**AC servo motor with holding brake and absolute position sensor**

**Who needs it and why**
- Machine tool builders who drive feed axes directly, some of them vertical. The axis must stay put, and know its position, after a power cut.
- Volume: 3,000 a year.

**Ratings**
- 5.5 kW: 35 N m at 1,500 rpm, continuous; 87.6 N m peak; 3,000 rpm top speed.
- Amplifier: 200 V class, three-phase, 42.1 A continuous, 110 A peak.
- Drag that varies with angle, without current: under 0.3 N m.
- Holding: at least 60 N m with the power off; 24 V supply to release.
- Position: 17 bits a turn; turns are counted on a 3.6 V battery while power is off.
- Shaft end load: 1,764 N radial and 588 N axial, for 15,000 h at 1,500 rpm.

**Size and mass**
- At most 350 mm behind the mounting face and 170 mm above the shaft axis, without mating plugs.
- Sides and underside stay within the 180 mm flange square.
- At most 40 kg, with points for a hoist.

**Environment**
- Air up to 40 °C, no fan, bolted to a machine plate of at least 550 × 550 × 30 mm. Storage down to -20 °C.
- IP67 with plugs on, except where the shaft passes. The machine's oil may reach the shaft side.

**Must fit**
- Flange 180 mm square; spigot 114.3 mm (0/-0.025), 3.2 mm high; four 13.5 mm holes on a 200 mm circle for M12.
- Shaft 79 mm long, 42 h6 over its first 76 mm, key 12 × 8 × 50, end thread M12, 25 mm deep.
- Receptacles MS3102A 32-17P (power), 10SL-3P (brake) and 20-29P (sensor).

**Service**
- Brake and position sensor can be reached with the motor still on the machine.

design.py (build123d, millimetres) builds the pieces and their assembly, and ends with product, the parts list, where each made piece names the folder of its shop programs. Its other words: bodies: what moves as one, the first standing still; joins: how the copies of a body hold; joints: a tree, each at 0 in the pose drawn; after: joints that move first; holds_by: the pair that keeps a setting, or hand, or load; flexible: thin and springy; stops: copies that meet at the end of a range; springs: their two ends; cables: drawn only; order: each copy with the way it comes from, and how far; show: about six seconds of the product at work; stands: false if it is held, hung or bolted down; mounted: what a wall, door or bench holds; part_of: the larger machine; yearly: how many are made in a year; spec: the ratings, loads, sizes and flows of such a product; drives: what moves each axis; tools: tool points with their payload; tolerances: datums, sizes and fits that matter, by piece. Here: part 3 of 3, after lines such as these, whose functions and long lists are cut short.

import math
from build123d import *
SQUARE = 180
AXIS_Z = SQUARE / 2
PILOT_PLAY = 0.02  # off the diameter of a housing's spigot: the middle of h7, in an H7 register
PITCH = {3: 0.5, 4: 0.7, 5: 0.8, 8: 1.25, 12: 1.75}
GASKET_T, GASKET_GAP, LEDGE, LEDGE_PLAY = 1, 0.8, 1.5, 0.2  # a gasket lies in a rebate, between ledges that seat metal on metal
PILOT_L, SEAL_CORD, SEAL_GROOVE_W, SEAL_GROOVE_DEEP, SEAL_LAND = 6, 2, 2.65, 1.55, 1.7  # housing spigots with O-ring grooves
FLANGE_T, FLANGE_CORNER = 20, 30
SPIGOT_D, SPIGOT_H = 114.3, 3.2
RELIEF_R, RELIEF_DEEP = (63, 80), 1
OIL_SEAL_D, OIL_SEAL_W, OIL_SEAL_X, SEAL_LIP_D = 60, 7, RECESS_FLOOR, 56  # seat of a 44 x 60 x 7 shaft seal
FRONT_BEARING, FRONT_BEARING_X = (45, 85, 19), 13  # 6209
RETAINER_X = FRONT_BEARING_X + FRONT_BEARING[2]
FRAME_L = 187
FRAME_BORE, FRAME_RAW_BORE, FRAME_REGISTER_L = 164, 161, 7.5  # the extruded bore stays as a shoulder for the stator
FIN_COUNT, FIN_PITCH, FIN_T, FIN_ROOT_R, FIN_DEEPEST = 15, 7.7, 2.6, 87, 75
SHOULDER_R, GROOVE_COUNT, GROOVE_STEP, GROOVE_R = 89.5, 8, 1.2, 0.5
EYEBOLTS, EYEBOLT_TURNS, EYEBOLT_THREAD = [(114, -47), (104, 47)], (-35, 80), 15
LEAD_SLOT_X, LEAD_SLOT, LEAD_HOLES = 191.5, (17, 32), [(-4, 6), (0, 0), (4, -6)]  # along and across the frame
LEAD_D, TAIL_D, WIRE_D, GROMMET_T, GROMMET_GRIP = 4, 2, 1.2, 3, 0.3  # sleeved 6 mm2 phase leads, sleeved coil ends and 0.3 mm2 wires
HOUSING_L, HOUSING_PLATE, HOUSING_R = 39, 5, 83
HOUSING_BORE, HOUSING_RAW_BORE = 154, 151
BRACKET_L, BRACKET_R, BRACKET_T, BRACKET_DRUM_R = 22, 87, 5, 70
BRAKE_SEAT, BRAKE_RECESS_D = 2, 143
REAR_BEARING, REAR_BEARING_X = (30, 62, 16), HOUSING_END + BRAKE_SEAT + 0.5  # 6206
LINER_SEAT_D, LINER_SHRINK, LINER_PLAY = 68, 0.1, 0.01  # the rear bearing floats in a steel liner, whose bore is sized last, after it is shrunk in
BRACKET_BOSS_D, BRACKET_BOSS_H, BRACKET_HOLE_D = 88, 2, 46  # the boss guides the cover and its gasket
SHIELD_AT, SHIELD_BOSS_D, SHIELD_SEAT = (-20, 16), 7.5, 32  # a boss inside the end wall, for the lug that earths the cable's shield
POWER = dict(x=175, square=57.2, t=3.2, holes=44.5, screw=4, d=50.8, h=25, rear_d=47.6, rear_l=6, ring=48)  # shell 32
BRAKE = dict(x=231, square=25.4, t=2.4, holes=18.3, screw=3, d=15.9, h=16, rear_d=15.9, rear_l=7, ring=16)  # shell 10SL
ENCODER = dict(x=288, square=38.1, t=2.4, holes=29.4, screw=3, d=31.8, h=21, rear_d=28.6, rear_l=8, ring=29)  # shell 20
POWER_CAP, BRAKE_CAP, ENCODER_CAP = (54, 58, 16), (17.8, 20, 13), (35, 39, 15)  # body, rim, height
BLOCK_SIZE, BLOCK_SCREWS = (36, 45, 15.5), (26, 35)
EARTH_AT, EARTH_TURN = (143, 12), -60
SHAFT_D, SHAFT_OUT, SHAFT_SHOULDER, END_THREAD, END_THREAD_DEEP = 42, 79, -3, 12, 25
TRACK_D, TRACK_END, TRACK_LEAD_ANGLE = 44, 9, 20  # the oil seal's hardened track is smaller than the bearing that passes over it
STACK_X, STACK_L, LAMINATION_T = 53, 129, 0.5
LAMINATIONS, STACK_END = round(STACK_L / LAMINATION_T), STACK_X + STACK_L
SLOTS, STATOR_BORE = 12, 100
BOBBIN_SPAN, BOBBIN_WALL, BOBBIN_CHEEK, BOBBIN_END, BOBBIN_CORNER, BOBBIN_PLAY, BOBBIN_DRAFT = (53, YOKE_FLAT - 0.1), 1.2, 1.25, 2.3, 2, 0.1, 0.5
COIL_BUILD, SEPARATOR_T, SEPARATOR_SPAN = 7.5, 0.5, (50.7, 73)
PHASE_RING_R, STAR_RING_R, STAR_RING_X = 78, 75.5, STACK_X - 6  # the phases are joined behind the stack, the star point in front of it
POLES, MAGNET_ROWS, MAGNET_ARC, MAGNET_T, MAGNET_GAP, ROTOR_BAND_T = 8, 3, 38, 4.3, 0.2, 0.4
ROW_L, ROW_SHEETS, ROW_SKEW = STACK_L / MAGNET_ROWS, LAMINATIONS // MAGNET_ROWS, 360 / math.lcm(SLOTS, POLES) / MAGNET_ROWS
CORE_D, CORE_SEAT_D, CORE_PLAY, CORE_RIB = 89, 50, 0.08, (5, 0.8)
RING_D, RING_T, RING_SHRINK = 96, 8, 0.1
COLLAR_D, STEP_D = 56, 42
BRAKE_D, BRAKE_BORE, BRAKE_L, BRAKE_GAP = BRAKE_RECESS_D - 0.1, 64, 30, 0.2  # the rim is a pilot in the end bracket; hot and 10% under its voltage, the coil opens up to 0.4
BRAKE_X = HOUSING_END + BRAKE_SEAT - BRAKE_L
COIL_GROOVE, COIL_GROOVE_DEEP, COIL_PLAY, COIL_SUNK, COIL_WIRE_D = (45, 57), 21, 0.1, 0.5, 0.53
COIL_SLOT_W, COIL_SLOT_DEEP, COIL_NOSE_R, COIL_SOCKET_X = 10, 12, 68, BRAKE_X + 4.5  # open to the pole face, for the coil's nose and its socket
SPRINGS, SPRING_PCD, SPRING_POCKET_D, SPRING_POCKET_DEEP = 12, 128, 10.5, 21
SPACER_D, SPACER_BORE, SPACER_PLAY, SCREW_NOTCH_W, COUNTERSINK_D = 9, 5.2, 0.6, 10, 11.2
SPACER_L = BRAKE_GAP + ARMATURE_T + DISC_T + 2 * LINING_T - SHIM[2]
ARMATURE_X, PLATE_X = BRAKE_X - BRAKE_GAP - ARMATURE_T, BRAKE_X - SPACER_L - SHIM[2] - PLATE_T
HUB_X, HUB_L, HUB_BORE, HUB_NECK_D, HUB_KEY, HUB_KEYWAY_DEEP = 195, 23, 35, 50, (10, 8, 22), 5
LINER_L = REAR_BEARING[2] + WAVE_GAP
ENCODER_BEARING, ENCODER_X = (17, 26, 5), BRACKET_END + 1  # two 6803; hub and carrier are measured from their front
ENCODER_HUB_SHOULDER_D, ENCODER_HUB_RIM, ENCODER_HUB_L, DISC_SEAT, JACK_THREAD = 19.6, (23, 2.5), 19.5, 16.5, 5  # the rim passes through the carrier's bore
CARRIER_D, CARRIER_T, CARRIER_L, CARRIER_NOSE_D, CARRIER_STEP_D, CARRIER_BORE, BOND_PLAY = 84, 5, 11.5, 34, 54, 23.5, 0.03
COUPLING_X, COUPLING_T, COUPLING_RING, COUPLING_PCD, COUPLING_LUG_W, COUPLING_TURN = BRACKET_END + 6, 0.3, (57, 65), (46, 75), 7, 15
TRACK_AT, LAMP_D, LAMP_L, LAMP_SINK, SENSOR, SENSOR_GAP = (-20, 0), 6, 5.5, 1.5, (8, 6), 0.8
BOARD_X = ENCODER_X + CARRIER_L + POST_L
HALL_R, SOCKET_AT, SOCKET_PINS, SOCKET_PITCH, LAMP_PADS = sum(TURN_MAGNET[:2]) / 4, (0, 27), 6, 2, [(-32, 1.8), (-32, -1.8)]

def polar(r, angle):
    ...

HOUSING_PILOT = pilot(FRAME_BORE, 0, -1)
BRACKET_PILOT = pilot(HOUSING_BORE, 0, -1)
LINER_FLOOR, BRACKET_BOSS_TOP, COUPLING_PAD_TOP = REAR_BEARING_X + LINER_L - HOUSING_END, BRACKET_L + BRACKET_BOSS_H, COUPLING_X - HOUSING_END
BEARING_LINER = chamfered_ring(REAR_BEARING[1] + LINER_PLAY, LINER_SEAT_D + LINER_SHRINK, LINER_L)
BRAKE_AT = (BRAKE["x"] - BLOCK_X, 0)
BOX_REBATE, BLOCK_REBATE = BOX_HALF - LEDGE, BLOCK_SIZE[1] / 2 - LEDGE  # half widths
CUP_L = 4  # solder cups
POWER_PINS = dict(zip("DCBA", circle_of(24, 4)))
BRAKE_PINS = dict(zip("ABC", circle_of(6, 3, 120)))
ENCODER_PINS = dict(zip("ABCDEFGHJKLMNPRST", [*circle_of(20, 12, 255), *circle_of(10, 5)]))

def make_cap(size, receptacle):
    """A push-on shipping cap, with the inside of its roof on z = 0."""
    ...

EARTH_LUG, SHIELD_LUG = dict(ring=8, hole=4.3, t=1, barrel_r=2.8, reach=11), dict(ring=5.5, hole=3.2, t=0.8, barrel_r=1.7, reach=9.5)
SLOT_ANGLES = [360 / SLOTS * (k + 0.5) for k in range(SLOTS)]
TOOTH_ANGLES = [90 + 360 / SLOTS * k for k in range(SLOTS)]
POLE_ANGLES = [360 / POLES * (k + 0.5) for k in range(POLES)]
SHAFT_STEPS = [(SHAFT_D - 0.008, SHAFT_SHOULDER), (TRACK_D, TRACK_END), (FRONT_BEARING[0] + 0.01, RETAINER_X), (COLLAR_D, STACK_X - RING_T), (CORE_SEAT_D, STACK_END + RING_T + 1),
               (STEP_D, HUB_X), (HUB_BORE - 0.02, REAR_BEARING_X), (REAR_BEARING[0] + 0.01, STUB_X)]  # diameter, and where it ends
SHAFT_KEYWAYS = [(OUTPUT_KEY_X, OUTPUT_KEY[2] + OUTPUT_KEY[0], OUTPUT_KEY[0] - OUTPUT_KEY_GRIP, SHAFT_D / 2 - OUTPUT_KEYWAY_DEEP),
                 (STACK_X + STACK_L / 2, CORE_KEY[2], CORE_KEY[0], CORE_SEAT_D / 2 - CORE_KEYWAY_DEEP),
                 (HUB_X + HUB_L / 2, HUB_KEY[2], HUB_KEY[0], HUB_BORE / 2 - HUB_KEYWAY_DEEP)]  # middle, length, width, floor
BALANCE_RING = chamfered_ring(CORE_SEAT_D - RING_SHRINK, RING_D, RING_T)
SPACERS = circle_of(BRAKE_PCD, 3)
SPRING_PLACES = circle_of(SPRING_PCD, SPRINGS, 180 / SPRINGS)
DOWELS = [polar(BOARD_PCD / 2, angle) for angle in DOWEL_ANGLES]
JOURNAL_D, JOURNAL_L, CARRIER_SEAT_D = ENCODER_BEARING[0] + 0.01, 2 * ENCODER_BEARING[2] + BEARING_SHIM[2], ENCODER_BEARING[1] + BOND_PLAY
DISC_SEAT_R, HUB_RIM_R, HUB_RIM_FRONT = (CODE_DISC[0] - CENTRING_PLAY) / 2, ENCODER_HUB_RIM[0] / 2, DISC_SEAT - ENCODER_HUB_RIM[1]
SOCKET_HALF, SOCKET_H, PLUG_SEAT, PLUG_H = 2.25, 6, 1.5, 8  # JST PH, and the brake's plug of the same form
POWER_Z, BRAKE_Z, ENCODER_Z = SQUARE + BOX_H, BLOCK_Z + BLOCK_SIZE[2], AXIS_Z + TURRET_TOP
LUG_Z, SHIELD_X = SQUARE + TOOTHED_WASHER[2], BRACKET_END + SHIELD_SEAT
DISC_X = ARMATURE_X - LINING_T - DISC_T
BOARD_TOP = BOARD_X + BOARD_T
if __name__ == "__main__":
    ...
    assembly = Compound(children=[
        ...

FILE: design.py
        Pos(POWER["x"], 0, POWER_Z + POWER["h"]) * make_cap(POWER_CAP, POWER),  # Power cap-1
        Pos(BRAKE["x"], 0, BRAKE_Z + BRAKE["h"]) * make_cap(BRAKE_CAP, BRAKE),  # Brake cap-1
        Pos(ENCODER["x"], 0, ENCODER_Z + ENCODER["h"]) * make_cap(ENCODER_CAP, ENCODER),  # Encoder cap-1
    ])


# ======== Product
def copies(name, count):
    return [f"{name}-{k + 1}" for k in range(count)]


def locked(name, count):
    """Screws with a patch of thread lock."""
    return copies(f"{name}, thread lock", count)


def made(name, material, finish, threads=()):
    return {name: {"folder": name.lower().replace(" ", "_"), "material": material, "finish": finish, **({"threads": list(threads)} if threads else {})}}


def bought(name, what, finish, **more):
    return {name: {"bought": what, "finish": finish, **more}}


def put(names, way=None, travel=40, **more):
    names = [names] if isinstance(names, str) else names
    return {"put": names, **({"from": way, "travel": travel} if way else {}), **more}


def held_to(datums, *features):
    """Two datum points, and what is held closer than the general class."""
    return {"general": "ISO 2768-mK", "datums": [list(p) for p in datums], "features": list(features)}


def seat(d, z, band, **more):
    return {"at": [0, -d / 2, z], "size": band, **more}


def level(r, z, within):
    """A flat face, and how far it may lie off its place."""
    return {"at": [0, -r, z], "place": within}


def point(x, place=(0, 0)):
    return [x, place[0], AXIS_Z + place[1]]


def cable(d, finish, *stations):
    return {"d": d, "finish": finish, "through": [["stator", list(where), list(way)] for where, way in stations]}


def ring_stations(x, r, start, end):
    """Along a ring beside the stack, from one angle to another."""
    steps = math.ceil(abs(end - start) / 30)
    angles = [start + (end - start) * k / steps for k in range(steps + 1)]
    return [(point(x, polar(r, a)), (0, *polar(1, a + math.copysign(90, end - start)))) for a in angles]


def flowing(first, points, last):
    """Stations along a smooth run of points, which leaves along first and arrives along last."""
    legs = [(Vector(b) - Vector(a)).normalized() for a, b in zip(points, points[1:])]
    return list(zip(points, [first, *(tuple(a + b) for a, b in zip(legs, legs[1:])), last]))


def in_the_box(points):
    return [(POWER["x"] + x, y, SQUARE + z) for x, y, z in points]


def cup(size, z, pin):
    return size["x"] + pin[0], pin[1], z - size["rear_l"] - CUP_L


REAR, FRONT, UP, DOWN = [1, 0, 0], [-1, 0, 0], [0, 0, 1], [0, 0, -1]
BLACK, RED, BLACK_STEEL = "#1c1c1e paint", "#e0281e plastic", "blackened steel"
STATOR_SHEETS, YOKE_SHEETS, MAGNETS = copies("Stator lamination", LAMINATIONS), copies("Yoke lamination", LAMINATIONS), copies("Rotor magnet", POLES * MAGNET_ROWS)
SKEWED_SHEETS = copies("Skewed lamination", 2 * ROW_SHEETS)
ROTOR_SHEETS = [*SKEWED_SHEETS[:ROW_SHEETS], *copies("Rotor lamination", ROW_SHEETS), *SKEWED_SHEETS[ROW_SHEETS:]]

BOBBINS, COILS, SEPARATORS, BRAKE_SPRINGS = copies("Bobbin", SLOTS), copies("Stator coil", SLOTS), copies("Phase separator", SLOTS), copies("Brake spring", SPRINGS)
SMALL_INNERS, SMALL_OUTERS = copies("Encoder bearing inner ring", 2), copies("Encoder bearing outer ring", 2)
PHASES = [("C", 120, 1, "blue rubber"), ("A", 60, 1, "red rubber"), ("B", 90, -1, "white rubber")]  # pin, a coil's angle, the way that the ring runs from the top, sleeve
BEND_R, LEAD_ASIDE = 12.3, 11.2  # a phase lead's bend up to the grommet, and how far aside it leaves its ring
SERVICE_LOOPS = {  # from the middle of the power box's foot
    "A": [(16.5, 2.5, 11), (13, 10, 19), (2, 17.5, 24), (-10, 17, 24), (-17.5, 9.5, 22.5), (-18, -1, 21.5), (-10.5, -10, 21.5)],
    "B": [(21.5, -2.5, 11), (21, 7, 17), (16, 16, 17), (6, 22.5, 11), (-4, 21.5, 8.5), (-11.5, 17, 11), (-15, 8, 18)],
    "C": [(12, 1.5, 11), (8.5, -11.5, 16.5), (0.5, -18.5, 15.5), (-11, -18, 12), (-18, -9.5, 9.5), (-17, 2.5, 10), (-8, 11, 15)],
    "D": [(-22, -8, 4), (-13.5, -18.5, 3.5), (-6, -22.5, 3.5), (4.5, -22, 3), (17, -15.5, 4), (22, -9, 10), (20.5, -3, 17.5)]}
CUP_WAYS = {"A": (0.7, 0.1, 0.4), "B": (0.2, -0.2, 0.2), "C": (0.6, -0.2, 0.8), "D": (-0.7, 0, 0.4)}
PIGTAILS = {  # the slack of the brake's wires, from the top of their plug, and their way into the cup
    "A": ([(-1, 0, 0), (-2, 5, 8), (3.5, 11, 11), (12, 8.5, 9), (13, -1, 12), (5, -9, 13.5), (-5.5, -6, 11.5), (-2.5, 5.5, 14)], (0.5, -0.6, 1)),
    "B": ([(1, 0, 0), (-1, 3.5, 11), (4.5, 7, 13.5), (11, 4.5, 10.5), (10, -4, 9), (2, -8.5, 9.5), (-4, -1.5, 11.5), (0, 2.5, 16)], (0.7, -0.9, 1))}
SHIELD_RUN = [(-2.5, 2, 16), (-5, 8, 22.5), (-9.5, 14, 26.5), (-14, 20, 27.5), (-18, 25.5, 30.5)]  # from the seat of its lug, round the board's rim

# Supplies, all from the amplifier's cabinet:
#   phases U, V, W   200 V class, 42.1 A rated, 110 A peak; power receptacle A, B, C; each 6 mm2 lead runs on as a ring, to which four coils are brazed in parallel; a fourth ring is the star point. The rings are sleeved in lengths, from joint to joint
#   earth            power receptacle D; 6 mm2 lead to the lug on the frame
#   brake            24 V, 1.5 A; brake receptacle A, B; two wires to a keyed plug on the coil. The cabinet's stop circuit cuts the phases and this supply, and the springs close the brake
#   encoder          5 V, 0.15 A and a 3.6 V battery; encoder receptacle H, G (5 V, 0 V), C, D (data), T, S (battery); six wires to the board's plug, two from the board to the lamp
#   shield           encoder receptacle J (frame); one wire to the lug in the cover
# The power leads are 90 mm long in the box: they are soldered with the cups 45 mm above its roof, and are then laid in loops. Brake block and cover are wired on the bench, and plugged in.
CABLES = []
for (pin, first, way, sleeve), (along, across) in zip(PHASES, LEAD_HOLES):
    x = LEAD_SLOT_X + along
    leaves = math.degrees(math.asin((LEAD_ASIDE - way * across) / PHASE_RING_R))
    joints = [90 + way * (90 * k - way * (90 - first) % 90) for k in range(1, 5)]
    corner = (x, across - way * BEND_R * (1 - math.sqrt(0.5)), SQUARE - BEND_R * math.sqrt(0.5)), (0, way, 1)
    loop = flowing(UP, [(x, across, SQUARE), *in_the_box(SERVICE_LOOPS[pin]), cup(POWER, POWER_Z, POWER_PINS[pin])], CUP_WAYS[pin])
    CABLES.append(cable(LEAD_D, sleeve, *ring_stations(x, PHASE_RING_R, joints[0], 90 + way * leaves), corner, *loop))
    CABLES += [cable(LEAD_D, sleeve, *ring_stations(x, PHASE_RING_R, a, b)) for a, b in zip(joints, joints[1:])]
    for angle in range(first, first + 360, 90):
        for coil_x, ring_x, r in ((STACK_END + BOBBIN_END + COIL_BUILD - 1, x, PHASE_RING_R), (STACK_X - BOBBIN_END - 2, STAR_RING_X, STAR_RING_R)):
            tail = point(coil_x, polar(BOBBIN_SPAN[1] - BOBBIN_CHEEK, angle)), point(ring_x, polar(r, angle))
            CABLES.append(cable(TAIL_D, sleeve, *[(end, tuple(Vector(tail[1]) - Vector(tail[0]))) for end in tail]))
CABLES += [cable(LEAD_D, "black rubber", *ring_stations(STAR_RING_X, STAR_RING_R, a, b)) for a, b in zip(TOOTH_ANGLES, TOOTH_ANGLES[1:])]
lug_end = (*(a + b for a, b in zip(EARTH_AT, polar(EARTH_LUG["reach"], EARTH_TURN))), LUG_Z + EARTH_LUG["barrel_r"])
CABLES.append(cable(LEAD_D, "green rubber", *flowing((*polar(1, EARTH_TURN), 0), [lug_end, *in_the_box(SERVICE_LOOPS["D"]), cup(POWER, POWER_Z, POWER_PINS["D"])], CUP_WAYS["D"])))
for pin, (slack, way) in PIGTAILS.items():
    run = [(COIL_SOCKET_X + x, y, AXIS_Z + COIL_NOSE_R + PLUG_H + z) for x, y, z in slack]
    CABLES.append(cable(WIRE_D, "yellow plastic", *flowing(UP, [*run, cup(BRAKE, BRAKE_Z, BRAKE_PINS[pin])], way)))
    CABLES.append(cable(COIL_WIRE_D, "copper", *[(point(run[0][0], (0, r)), UP) for r in (COIL_GROOVE[1], COIL_NOSE_R + PLUG_SEAT)]))  # the winding's end, up the nose to its pin
for k, (colour, pin) in enumerate(zip(("red", "black", "blue", "white", "orange", "grey"), "HGDCTS")):
    across, x, up = SOCKET_AT[0] + (k - (SOCKET_PINS - 1) / 2) * SOCKET_PITCH, BOARD_TOP + PLUG_H, SOCKET_AT[1]
    CABLES.append(cable(WIRE_D, f"{colour} plastic", (point(x, (across, up)), REAR), (point(x + 3.2, (across, up - 1.3)), (1, 0, -1)), (point(x + 4.5, (across, up - 4.5)), DOWN), (point(x + 3, (across, 0)), DOWN),
                        (point(x + 2, (12, across - 12)), (0, 1, 0)), (point(x + 2, (24 - across, 0)), UP), (point(x + 1, (14 - across, up - 3)), (0, -0.5, 1)),
                        (point(x - 2, (5 - across, up + 12)), (-0.6, -0.4, 1)), (cup(ENCODER, ENCODER_Z, ENCODER_PINS[pin]), (-0.6, 0, 1))))
for colour, pad in zip(("red", "black"), LAMP_PADS):
    CABLES.append(cable(0.8, f"{colour} plastic", (point(ENCODER_X + CARRIER_L + 1, (TRACK_AT[0] - LAMP_D / 2, pad[1] / 2)), (0, -1, 0)), (point(BOARD_X, pad), REAR)))
run = [point(SHIELD_X + x, (SHIELD_AT[0] + y, SHIELD_AT[1] + z)) for x, y, z in [(-SHIELD_LUG["barrel_r"], 0, SHIELD_LUG["reach"]), *SHIELD_RUN]]
CABLES.append(cable(WIRE_D, "green plastic", *flowing(UP, [*run, cup(ENCODER, ENCODER_Z, ENCODER_PINS["J"])], UP)))

product = {
    "name": "AC servo motor, 5.5 kW, with brake and encoder",
    "yearly": 3000,
    "part_of": "machine tool",
    "stands": False,
    "mounted": ["Front flange-1"],
    "pieces": {
        **made("Frame", "aluminium 6063-T6", BLACK),
        **made("Front flange", "aluminium A380", "aluminium"),  # its edges are painted black, and only its face is bare
        **made("Brake housing", "aluminium A380", BLACK),
        **made("End bracket", "aluminium A380", BLACK),
        **made("Encoder cover", "aluminium A380", BLACK),
        **made("Power box", "aluminium A380", BLACK),
        **made("Brake block", "aluminium A380", BLACK),
        **made("Stator lamination", "electrical steel M400-50A", "steel"),
        **made("Yoke lamination", "electrical steel M400-50A", "steel"),
        **made("Bobbin", "PPS-GF40", "#e6dfc8 plastic"),  # class F, and V0 without additives
        **made("Phase separator", "aramid paper", "#efe8d0 plastic"),
        **made("Shaft", "steel C45", "steel", [{"male": False, "d": END_THREAD, "pitch": PITCH[END_THREAD], "from": [0, 0, -SHAFT_OUT], "to": [0, 0, END_THREAD_DEEP - SHAFT_OUT]}]),
        **made("Rotor lamination", "electrical steel M400-50A", "steel"),
        **made("Skewed lamination", "electrical steel M400-50A", "steel"),
        **made("Balance ring", "aluminium 6061-T6", "aluminium"),
        **made("Bearing retainer", "mild steel S235", "zinc steel"),
        **made("Bearing liner", "steel C45", "steel"),
        **made("Brake body", "mild steel S235", "zinc steel"),
        **made("Armature", "mild steel S235", BLACK_STEEL),
        **made("Brake plate", "mild steel S235", BLACK_STEEL),
        **made("Brake spacer", "free-cutting steel 11SMnPb30", "zinc steel"),
        **made("Brake spring", "spring steel", "steel"),
        **made("Brake hub", "steel C45", BLACK_STEEL),
        **made("Brake disc", "stainless steel 304", "stainless steel"),
        **made("Friction lining", "bakelite", "#5a4632 plastic"),
        **made("Encoder carrier", "aluminium 6061-T6", "aluminium"),
        **made("Encoder hub", "stainless steel 303", "stainless steel"),
        "Encoder coupling": {"folder": "encoder_coupling", "material": "stainless spring steel 301", "finish": "stainless steel", "flexible": True},
        **made("Encoder board", "FR4", "green"),
        **made("Box gasket", "rubber NBR", "black rubber"),
        **made("Block gasket", "rubber NBR", "black rubber"),
        **made("Cover gasket", "rubber NBR", "black rubber"),
        **made("Lead grommet", "rubber NBR", "black rubber"),
        **bought("Stator coil", "enamelled copper wire 1.6 mm, class H, 38 turns, 200 V 10.5 A", "copper", material="copper", grams=220),
        **bought("Rotor magnet", "NdFeB N38SH arc magnet 43 x 31 x 4.3", "nickel", material="steel", grams=43),
        **bought("Rotor band", "glass banding tape with epoxy, 0.2 mm, two layers", "#c8b878 plastic", material="glass fibre tape", grams=30),
        **bought("Brake coil", "enamelled copper wire 0.53 mm, 660 turns, potted: holding brake coil 24 V 35 W, 72 N m", "copper", material="copper", grams=460),
        **bought("Coil socket", "keyed 2-pole header, 2 mm pitch, 3 A, 125 C", "white plastic", material="PA6"),
        **bought("Coil plug", "keyed 2-pole plug, 2 mm pitch, 3 A, 125 C", "white plastic", material="PA6"),
        **bought("Front bearing inner ring", "deep groove ball bearing 6209-2RS C3 45x85x19, dynamic rating 35.1 kN", "steel", material="bearing steel 100Cr6", grams=125),
        **bought("Front bearing outer ring", "deep groove ball bearing 6209-2RS C3 45x85x19, dynamic rating 35.1 kN", "steel", material="bearing steel 100Cr6", grams=290),
        **bought("Rear bearing inner ring", "deep groove ball bearing 6206-2RS 30x62x16", "steel", material="bearing steel 100Cr6", grams=60),
        **bought("Rear bearing outer ring", "deep groove ball bearing 6206-2RS 30x62x16", "steel", material="bearing steel 100Cr6", grams=140),
        **bought("Encoder bearing inner ring", "deep groove ball bearing 6803-ZZ C4 17x26x5", "steel", material="bearing steel 100Cr6", grams=2.5),
        **bought("Encoder bearing outer ring", "deep groove ball bearing 6803-ZZ C4 17x26x5", "steel", material="bearing steel 100Cr6", grams=5),
        **bought("Front circlip", "circlip DIN 471 45x1.75", BLACK_STEEL, material="spring steel", flexible=True),
        **bought("Hub circlip", "circlip DIN 471 35x1.5", BLACK_STEEL, material="spring steel", flexible=True),
        **bought("Rear circlip", "circlip DIN 471 30x1.5", BLACK_STEEL, material="spring steel", flexible=True),
        **bought("Wave washer", "bearing preload wave washer 51x61x0.5, 4 waves, free height 3.6, 150 N as fitted", BLACK_STEEL, material="spring steel", flexible=True),
        **bought("Oil seal", "radial shaft seal 44x60x7", "black rubber", material="rubber NBR", grams=16),
        **bought("Frame O-ring", "ORING 160x2", "black rubber", material="rubber NBR"),
        **bought("Bracket O-ring", "ORING 150x2", "black rubber", material="rubber NBR"),
        **bought("Output key", "parallel key DIN 6885 B 12x8x50", "steel", material="steel C45"),
        **bought("Rotor key", "parallel key DIN 6885 A 14x9x125", "steel", material="steel C45"),
        **bought("Hub key", "parallel key DIN 6885 A 10x8x22", "steel", material="steel C45"),
        **bought("Board dowel", "ISO2338 3x18", "steel"),
        **bought("Brake shim", "shim ring DIN 988 5x10x0.5", "steel", material="steel"),
        **bought("Bearing shim", "inner ring shim 17x20x0.3", "steel", material="steel"),
        **bought("Sealing washer", "sealing ring DIN 7603 A 5x9x1", "copper", material="copper"),
        **bought("Eyebolt", "eyebolt JIS B 1168 M8", "zinc steel", material="steel", threads=[{"male": True, "d": 8, "pitch": PITCH[8], "from": [0, 0, 0], "to": [0, 0, -EYEBOLT_THREAD]}]),
        **bought("Shipping band", "nylon strap 4.5 x 0.8", "white plastic", material="PA6", flexible=True),  # cut off before the motor is mounted
        **bought("Warning sign", "hot surface sign ISO 7010 W017, 50 mm triangle, printed aluminium 0.3 mm, self-adhesive, 150 C", "#f5c400 paint", material="aluminium"),
        **bought("Power receptacle", "receptacle MS3102A32-17P, 4 pins, 80 A 500 V", BLACK, material="aluminium", grams=130),
        **bought("Brake receptacle", "receptacle MS3102A10SL-3P, 3 pins, 13 A", BLACK, material="aluminium", grams=12),
        **bought("Encoder receptacle", "receptacle MS3102A20-29P, 17 pins, 13 A", BLACK, material="aluminium", grams=40),
        **bought("Power O-ring", "ORING 48x1.5", "black rubber", material="rubber NBR"),
        **bought("Brake O-ring", "ORING 16x1.5", "black rubber", material="rubber NBR"),
        **bought("Encoder O-ring", "ORING 29x1.5", "black rubber", material="rubber NBR"),
        **bought("Power cap", "push-on dust cap for MS shell 32", RED, material="LDPE"),
        **bought("Brake cap", "push-on dust cap for MS shell 10SL", RED, material="LDPE"),
        **bought("Encoder cap", "push-on dust cap for MS shell 20", RED, material="LDPE"),
        **bought("Earth lug", "crimp ring terminal M4, 6 mm2", "tin", material="copper"),
        **bought("Shield lug", "crimp ring terminal M3, 0.25 to 1.5 mm2", "tin", material="copper"),
        **bought("Toothed washer", "serrated lock washer DIN 6798 A 4.3", "zinc steel", material="spring steel"),
        **bought("Earth washer", "ISO7089 M4", "zinc steel"),
        **bought("Code disc", "glass encoder code disc 50 x 16 x 1, absolute, 17 bit", "clear", material="glass"),
        **bought("Turn magnet", "two-pole ring magnet 24 x 16 x 2, N35SH", "nickel", material="steel"),
        **bought("Encoder lamp", "collimated infrared LED 850 nm 50 mA, 125 C", "clear", material="PC", grams=0.3),
        **bought("Encoder sensor", "encoder photodiode array with grating, 3.3 V, 125 C", "black plastic", material="PC", grams=0.4),
        **bought("Board socket", "JST B6B-PH-K header", "white plastic", material="PA6"),
        **bought("Board plug", "JST PHR-6 plug", "white plastic", material="PA6"),
        **bought("Board spacer", "round spacer 6 x 3.2 x 10", "brass", material="brass"),
        **bought("Flange screw", "ISO4762 M8x25", BLACK_STEEL),
        **bought("Housing screw", "low-head cap screw DIN 7984 M8x60", BLACK_STEEL, material="steel", threads=[{"male": True, "d": 8, "pitch": PITCH[8], "from": [0, 0, -38], "to": [0, 0, -60]}]),
        **bought("Retainer screw, thread lock", "ISO4762 M5x35", BLACK_STEEL),  # 2.5 N m, as the retainer bridges from the outer ring to its screws
        **bought("Brake screw, thread lock", "ISO4762 M5x40", BLACK_STEEL),
        **bought("Plate screw, thread lock", "ISO10642 M5x30", BLACK_STEEL),
        **bought("Cover screw, thread lock", "ISO4762 M4x12", BLACK_STEEL),
        **bought("Carrier screw, thread lock", "ISO7045 M3x6", BLACK_STEEL),
        **bought("Coupling screw, thread lock", "ISO7045 M3x6", BLACK_STEEL),
        **bought("Hub screw, thread lock", "ISO4762 M4x16", BLACK_STEEL),
        **bought("Box screw, thread lock", "ISO7045 M4x45", BLACK_STEEL),
        **bought("Earth screw", "ISO7045 M4x8", "zinc steel"),
        **bought("Block screw, thread lock", "ISO7045 M3x20", BLACK_STEEL),
        **bought("Receptacle screw, thread lock", "ISO7045 M3x6", BLACK_STEEL),
        **bought("Board screw, thread lock", "ISO7045 M3x16", "zinc steel"),
        **bought("Shield screw, thread lock", "ISO7045 M3x6", BLACK_STEEL),
    },
    "bodies": {
        "stator": ["Frame-1"],
        "rotor": ["Shaft-1", "Output key-1", *copies("Shipping band", 2), "Rotor key-1", *ROTOR_SHEETS, *MAGNETS, *copies("Balance ring", 2), "Rotor band-1",
                  "Front bearing inner ring-1", "Front circlip-1", "Rear bearing inner ring-1", "Rear circlip-1", "Hub key-1", "Brake hub-1", "Hub circlip-1",
                  *SMALL_INNERS, "Bearing shim-1", "Encoder hub-1", "Code disc-1", "Turn magnet-1", *locked("Hub screw", 1)],
        "armature": ["Armature-1"],
        "disc": ["Brake disc-1", *copies("Friction lining", 2)],
    },
    "joins": [
        *[[a, b, "glue"] for a, b in zip(STATOR_SHEETS, STATOR_SHEETS[1:])],  # baked bonding varnish
        *[[a, b, "weld"] for a, b in zip(YOKE_SHEETS, YOKE_SHEETS[1:])],  # laser seams along the notches
        *[[star, yoke, "press"] for star, yoke in zip(STATOR_SHEETS, YOKE_SHEETS)],  # the teeth sit in the yoke's notches
        *[[sheet, "Frame-1", "press"] for sheet in YOKE_SHEETS],  # the heated frame shrinks on the welded stack
        *[[bobbin, STATOR_SHEETS[0], "glue"] for bobbin in BOBBINS],  # impregnating resin, as the next two
        *[[coil, bobbin, "glue"] for coil, bobbin in zip(COILS, BOBBINS)],
        *[[separator, coil, "glue"] for separator, coil in zip(SEPARATORS, COILS[-3:] + COILS[:-3])],
        *[[a, b, "glue"] for a, b in zip(ROTOR_SHEETS, ROTOR_SHEETS[1:])],  # baked bonding varnish
        *[[sheet, "Shaft-1", "glue"] for sheet in ROTOR_SHEETS],  # heat-resistant retaining compound, so that the key has no backlash
        *[[magnet, ROTOR_SHEETS[int((k // POLES + 0.5) * LAMINATIONS / MAGNET_ROWS)], "glue"] for k, magnet in enumerate(MAGNETS)],  # bonded to every sheet under it, listed with one
        *[[magnet, "Rotor band-1", "glue"] for magnet in MAGNETS],
        *[[name, "Shaft-1", "press"] for name in (*copies("Balance ring", 2), "Front bearing inner ring-1", "Rear bearing inner ring-1")],
        *[[name, "Shaft-1", "snap"] for name in ("Front circlip-1", "Hub circlip-1", "Rear circlip-1")],
        *[[band, "Shaft-1", "tie"] for band in copies("Shipping band", 2)],
        ["Oil seal-1", "Front flange-1", "press"], ["Bearing liner-1", "End bracket-1", "press"], ["Lead grommet-1", "Frame-1", "press"], ["Warning sign-1", "Frame-1", "glue"],
        ["Brake coil-1", "Brake body-1", "glue"], ["Coil socket-1", "Brake coil-1", "glue"], ["Coil plug-1", "Coil socket-1", "press"],
        *[[ring, "Encoder hub-1", "press"] for ring in SMALL_INNERS],
        *[[ring, "Encoder carrier-1", "glue"] for ring in SMALL_OUTERS],  # cured with 15 N on the front outer ring, which preloads the pair
        *[[name, "Encoder carrier-1", "press"] for name in copies("Board dowel", 2)],
        *[[lining, "Brake disc-1", "glue"] for lining in copies("Friction lining", 2)],
        ["Code disc-1", "Encoder hub-1", "glue"], ["Turn magnet-1", "Encoder hub-1", "glue"], ["Encoder lamp-1", "Encoder carrier-1", "glue"],
        ["Encoder sensor-1", "Encoder board-1", "solder"], ["Board socket-1", "Encoder board-1", "solder"], ["Board plug-1", "Board socket-1", "press"],  # the plug holds by its friction lock
        *[[f"{name} cap-1", f"{name} receptacle-1", "press"] for name in ("Power", "Brake", "Encoder")],
    ],
    "joints": [
        {"name": "brake", "type": "slide", "on": "stator", "moves": "armature", "at": point(ARMATURE_X, SPACERS[0]), "axis": REAR, "range": [0, BRAKE_GAP]},
        {"name": "shaft", "type": "hinge", "on": "stator", "moves": "rotor", "at": point(FRONT_BEARING_X + FRONT_BEARING[2] / 2), "axis": REAR, "after": {"brake": BRAKE_GAP}},
        {"name": "disc float", "type": "slide", "on": "rotor", "moves": "disc", "at": point(DISC_X), "axis": REAR, "range": [0, BRAKE_GAP], "after": {"brake": BRAKE_GAP},
         "holds_by": ["Armature-1", "Friction lining-2"]},
    ],
    "stops": [{"joint": "brake", "at": BRAKE_GAP, "between": ["Armature-1", "Brake body-1"]}, {"joint": "brake", "at": 0, "between": ["Armature-1", "Friction lining-2"]}],
    "springs": [{"copy": name, "from": ["armature", point(BRAKE_X - BRAKE_GAP, p)], "to": ["stator", point(BRAKE_X + SPRING_POCKET_DEEP, p)]} for name, p in zip(BRAKE_SPRINGS, SPRING_PLACES)],
    "drives": [{"joint": "shaft", "by": ["Stator coil-1", "Rotor magnet-10"], "rated": 35, "peak": 87.6, "speed": 18000, "brake": True}],
    "tools": [{"on": "Shaft-1", "at": point(-SHAFT_OUT), "payload_kg": 180}],  # it carries no mass: this is the permitted radial pull of 1764 N
    "cables": CABLES,
    "tolerances": {
        "Frame": held_to([(0, FIN_ROOT_R, 0), (0, -FRAME_BORE / 2, FRAME_L / 2)], seat(FRAME_BORE, FRAME_L / 2, "H7"), seat(FRAME_BORE, PILOT_L / 2, "H7", position=0.04), level(FIN_ROOT_R, FRAME_L, 0.05)),
        "Front flange": held_to([(RELIEF_R[1] + 4, 0, 0), (SPIGOT_D / 2, 0, -SPIGOT_H / 2)], seat(SPIGOT_D, -SPIGOT_H / 2, [-0.025, 0]), seat(FRAME_BORE - PILOT_PLAY, FLANGE_T + 1, "js7"),
                                seat(FRONT_BEARING[1], FRONT_BEARING_X + 9, [-0.025, 0.01]), seat(OIL_SEAL_D, OIL_SEAL_X + 4, "H8"),  # K7, with its ring clamped; ISO 6194
                                level(FRONT_BEARING[1] / 2 - 2, FRONT_BEARING_X, 0.05), level(SQUARE / 2 - 1.5, FLANGE_T, 0.05)),
        "Brake housing": held_to([(SHOULDER_R - 3, 0, 0), (HOUSING_PILOT[0][0], 0, -1)], seat(FRAME_BORE - PILOT_PLAY, -1, "js7"), seat(HOUSING_BORE, HOUSING_L - PILOT_L / 2, "H7"),
                                 level(HOUSING_BORE / 2 + 3, HOUSING_L, 0.05)),
        "End bracket": held_to([(0, HOUSING_BORE / 2 + 3, 0), (BRACKET_PILOT[0][0], 0, -1)], seat(HOUSING_BORE - PILOT_PLAY, -1, "js7"), seat(LINER_SEAT_D, BRACKET_L / 2, "H6"),
                               seat(BRAKE_RECESS_D, -1, "H8"), level(BRAKE_RECESS_D / 2 - 3, BRAKE_SEAT, 0.05), level(BRACKET_HOLE_D / 2 + 3, LINER_FLOOR, 0.05),
                               {"at": [*polar(COUPLING_PCD[1] / 2 + 2.5, COUPLING_TURN), COUPLING_PAD_TOP], "place": 0.05}),
        "Brake block": held_to([(0, BLOCK_REBATE + LEDGE / 2, 0), (*BRAKE_AT, BLOCK_SIZE[2] - 3)], level(BLOCK_SIZE[1] / 2 - 3, GASKET_GAP, 0.05)),
        "Bearing liner": held_to([(LINER_SEAT_D / 2 - 1.5, 0, LINER_L), (BEARING_LINER[2][0], 0, LINER_L / 2)], seat(LINER_SEAT_D + LINER_SHRINK, LINER_L / 2, "js6"),
                                 seat(REAR_BEARING[1] + LINER_PLAY, LINER_L / 2, "js6")),  # H6, bored in the end bracket
        "Shaft": held_to([(COLLAR_D / 2 - 3, 0, RETAINER_X), (SHAFT_STEPS[2][0] / 2, 0, FRONT_BEARING_X + 9)],
                         *[seat(SHAFT_STEPS[k][0], SHAFT_STEPS[k][1] - 6, band) for k, band in ((0, "js6"), (2, "js5"), (4, "js6"), (7, "js5"))],
                         seat(SHAFT_STEPS[6][0], HUB_X + HUB_L / 2, "js6"), seat(TRACK_D, TRACK_END / 2, "h8", ra=0.4),
                         *[{"at": [0, floor + 1, middle - length / 2], "size": band} for (middle, length, _, floor), band in zip(SHAFT_KEYWAYS, ("JS9", [-0.043, 0], [-0.036, 0]))],  # P9, N9, N9
                         level(HUB_BORE / 2 - 1.5, REAR_BEARING_X, 0.1)),
        "Balance ring": held_to([(RING_D / 2 - 5, 0, 0), (BALANCE_RING[-1][0], 0, RING_T / 2)], seat(CORE_SEAT_D - RING_SHRINK, RING_T / 2, "js7")),
        "Brake hub": held_to([(HUB_NECK_D / 2, 0, 0), (0, -HUB_BORE / 2, HUB_L / 2)], seat(HUB_BORE, HUB_L / 2, "H7"), level(HUB_NECK_D / 2 - 3, HUB_L, 0.05)),
        "Brake body": held_to([(BRAKE_BORE / 2 + 5, 0, BRAKE_L), (BRAKE_D / 2, 0, BRAKE_L - 4)], seat(BRAKE_D, BRAKE_L - 4, "h8"), level(BRAKE_BORE / 2 + 5, 0, 0.05)),
        "Brake spacer": held_to([(SPACER_D / 2 - 1, 0, 0), (SPACER_D / 2, 0, SPACER_L / 2)], level(SPACER_D / 2 - 1, SPACER_L, 0.02)),
        "Encoder hub": held_to([(ENCODER_HUB_SHOULDER_D / 2 - 0.6, 0, JOURNAL_L), (JOURNAL_D / 2, 0, JOURNAL_L / 2)], seat(JOURNAL_D, JOURNAL_L / 2, "js6"), level(HUB_RIM_R - 2, DISC_SEAT, 0.03)),
        "Encoder carrier": held_to([(CARRIER_BORE / 2 + 0.6, 0, JOURNAL_L), (CARRIER_SEAT_D / 2, 0, JOURNAL_L / 2)], seat(CARRIER_SEAT_D, JOURNAL_L / 2, "H7"), level(CARRIER_STEP_D / 2, CARRIER_L, 0.05),
                                   *[{"at": [*p, CARRIER_L - 2], "size": "H7", "position": 0.04} for p in DOWELS]),
    },
    "order": [
        {"group": "stator", "steps": [
            put(STATOR_SHEETS[0]), *[put(sheet, REAR, 5) for sheet in STATOR_SHEETS[1:]],
            *[step for bobbin, coil, angle in zip(BOBBINS, COILS, TOOTH_ANGLES)
              for step in ({"group": f"tooth {angle:.0f}", "steps": [put(bobbin), put(coil, in_place="wound")]}, put(f"@tooth {angle:.0f}", [0, *polar(1, angle)], 25))],
            *[put(separator, [0, *polar(1, angle)], 30) for separator, angle in zip(SEPARATORS, SLOT_ANGLES)],
            {"group": "yoke", "steps": [put(YOKE_SHEETS[0]), *[put(sheet, REAR, 5) for sheet in YOKE_SHEETS[1:]]]},
            put("@yoke", FRONT, 145)]},
        put("Frame-1"), put("@stator", REAR, 170),  # against the shoulder
        {"group": "rotor", "steps": [
            put("Shaft-1"), put("Balance ring-1", REAR, 240), put("Rotor key-1", UP),
            *[put(sheet, REAR, 230) for sheet in ROTOR_SHEETS],  # slid on as one bonded core, listed sheet by sheet
            *[put(magnet, [0, *polar(1, POLE_ANGLES[k % POLES])], 10) for k, magnet in enumerate(MAGNETS)],
            put("Balance ring-2", REAR, 100), put("Rotor band-1", in_place="wound"),
            put("Hub key-1", UP), put("Brake hub-1", REAR, 90), put("Hub circlip-1", REAR, 65),
            put(["Rear bearing inner ring-1", "Rear bearing outer ring-1"], REAR), put("Rear circlip-1", REAR),
            put("Bearing retainer-1", FRONT, 125), put(["Front bearing inner ring-1", "Front bearing outer ring-1"], FRONT, 120), put("Front circlip-1", FRONT, 100),
            {"group": "flange", "steps": [put("Front flange-1"), put("Frame O-ring-1", REAR, 15)]},
            put("@flange", FRONT, 120), put(copies("Sealing washer", 4), FRONT), put(locked("Retainer screw", 4), FRONT, 45)]},
        put("@rotor", FRONT, 265), put(copies("Flange screw", 4), FRONT),
        {"group": "housing", "steps": [put("Brake housing-1"), put("Frame O-ring-2", FRONT, 15)]},
        put("@housing", REAR, 85),
        {"group": "brake", "steps": [
            {"group": "coil", "steps": [put("Brake coil-1"), put("Coil socket-1", UP)]},
            put("Brake body-1"), put("@coil", FRONT), put(BRAKE_SPRINGS, FRONT), put(copies("Brake spacer", 3), FRONT), put("Armature-1", FRONT),
            {"group": "disc", "steps": [put("Brake disc-1"), put("Friction lining-1", FRONT), put("Friction lining-2", REAR)]},
            put("@disc", FRONT), put(copies("Brake shim", 3), FRONT), put("Brake plate-1", FRONT), put(locked("Plate screw", 3), FRONT),
            {"group": "bracket", "steps": [put("End bracket-1"), put("Bearing liner-1", FRONT), put("Wave washer-1", FRONT)]},  # the liner is bored to size before the washer goes in
            put("@bracket", REAR), put(locked("Brake screw", 3), FRONT, 65), put("Bracket O-ring-1", FRONT, 60)]},
        put("@brake", REAR, 90), put(copies("Housing screw", 4), REAR, 85),  # the liner finds the bearing 12 mm before the disc meets the hub, whose teeth are turned into it
        {"group": "encoder", "steps": [
            put("Encoder carrier-1"), put("Encoder lamp-1", REAR), put(copies("Board dowel", 2), REAR),
            {"group": "spindle", "steps": [  # the hub stands on the anvil, and the press bears on the inner rings
                put("Encoder hub-1"), put([SMALL_INNERS[1], SMALL_OUTERS[1]], FRONT), put("Bearing shim-1", FRONT), put([SMALL_INNERS[0], SMALL_OUTERS[0]], FRONT)]},
            put("@spindle", FRONT),
            put("Encoder coupling-1", FRONT), put(locked("Carrier screw", 2), FRONT), put("Code disc-1", REAR), put("Turn magnet-1", REAR), put(copies("Board spacer", 3), REAR),
            {"group": "board", "steps": [put("Encoder board-1"), put("Encoder sensor-1", FRONT), put("Board socket-1", REAR)]},
            put("@board", REAR), put(locked("Board screw", 3), REAR)]},
        put("@encoder", REAR), put(locked("Hub screw", 1), REAR), put(locked("Coupling screw", 2), REAR),
        put("Board plug-1", REAR),  # direct current then locks the rotor, and that angle is stored in the encoder as its zero
        {"group": "cover", "steps": [put("Encoder cover-1"), put("Encoder O-ring-1", UP), put("Encoder receptacle-1", UP), put(locked("Receptacle screw", 8)[4:], UP),
                                     put("Shield lug-1", FRONT), put(locked("Shield screw", 1), FRONT, 45)]},
        put("Cover gasket-1", REAR), put("@cover", REAR), put(locked("Cover screw", 4), REAR, 55),
        put("Lead grommet-1", UP), put("Toothed washer-1", UP), put("Earth lug-1", UP), put("Earth washer-1", UP), put("Earth screw-1", UP),
        put("Box gasket-1", UP), put("Power box-1", UP), put("Power O-ring-1", UP), put("Power receptacle-1", UP), put(locked("Box screw", 4), UP, 75),
        {"group": "block", "steps": [put("Brake block-1"), put("Brake O-ring-1", UP), put("Brake receptacle-1", UP), put(locked("Receptacle screw", 8)[:4], UP)]},
        put("Block gasket-1", UP), put("Coil plug-1", UP), put("@block", UP), put(locked("Block screw", 4), UP),
        put("Oil seal-1", FRONT, 95), put("Output key-1", UP), put(copies("Shipping band", 2), in_place="tied"), put("Warning sign-1", UP), put(copies("Eyebolt", 2), UP),
        put(["Power cap-1", "Brake cap-1", "Encoder cap-1"], UP),
    ],
    "show": [{"move": {"brake": BRAKE_GAP}, "seconds": 0.3}, {"move": {"disc float": BRAKE_GAP / 2}, "seconds": 0.1}, {"move": {"shaft": 90}, "seconds": 0.7}, {"move": {"shaft": -90}, "seconds": 0.9},
             {"move": {"shaft": 1080}, "seconds": 2.6}, {"move": {"shaft": 720}, "seconds": 1}, {"move": {"disc float": 0}, "seconds": 0.1}, {"move": {"brake": 0}, "seconds": 0.3}],
    "spec": {"grams": 35000, "volts": 200, "watts": 5500, "ip": 67, "rpm": 3000,  # IP67 but for the shaft's passage, with the plugs on
             "mates": [["Front flange-1", "PCD 200"], ["Shaft-1", "M12"]],
             "loads": [{"on": "Shaft-1", "newtons": 1764, "way": DOWN, "at": point(-SHAFT_OUT)}, {"on": "Shaft-1", "newtons": 588, "way": REAR, "at": point(-SHAFT_OUT)},
                       {"joint": "shaft", "newton_metres": 87.6}]},
}
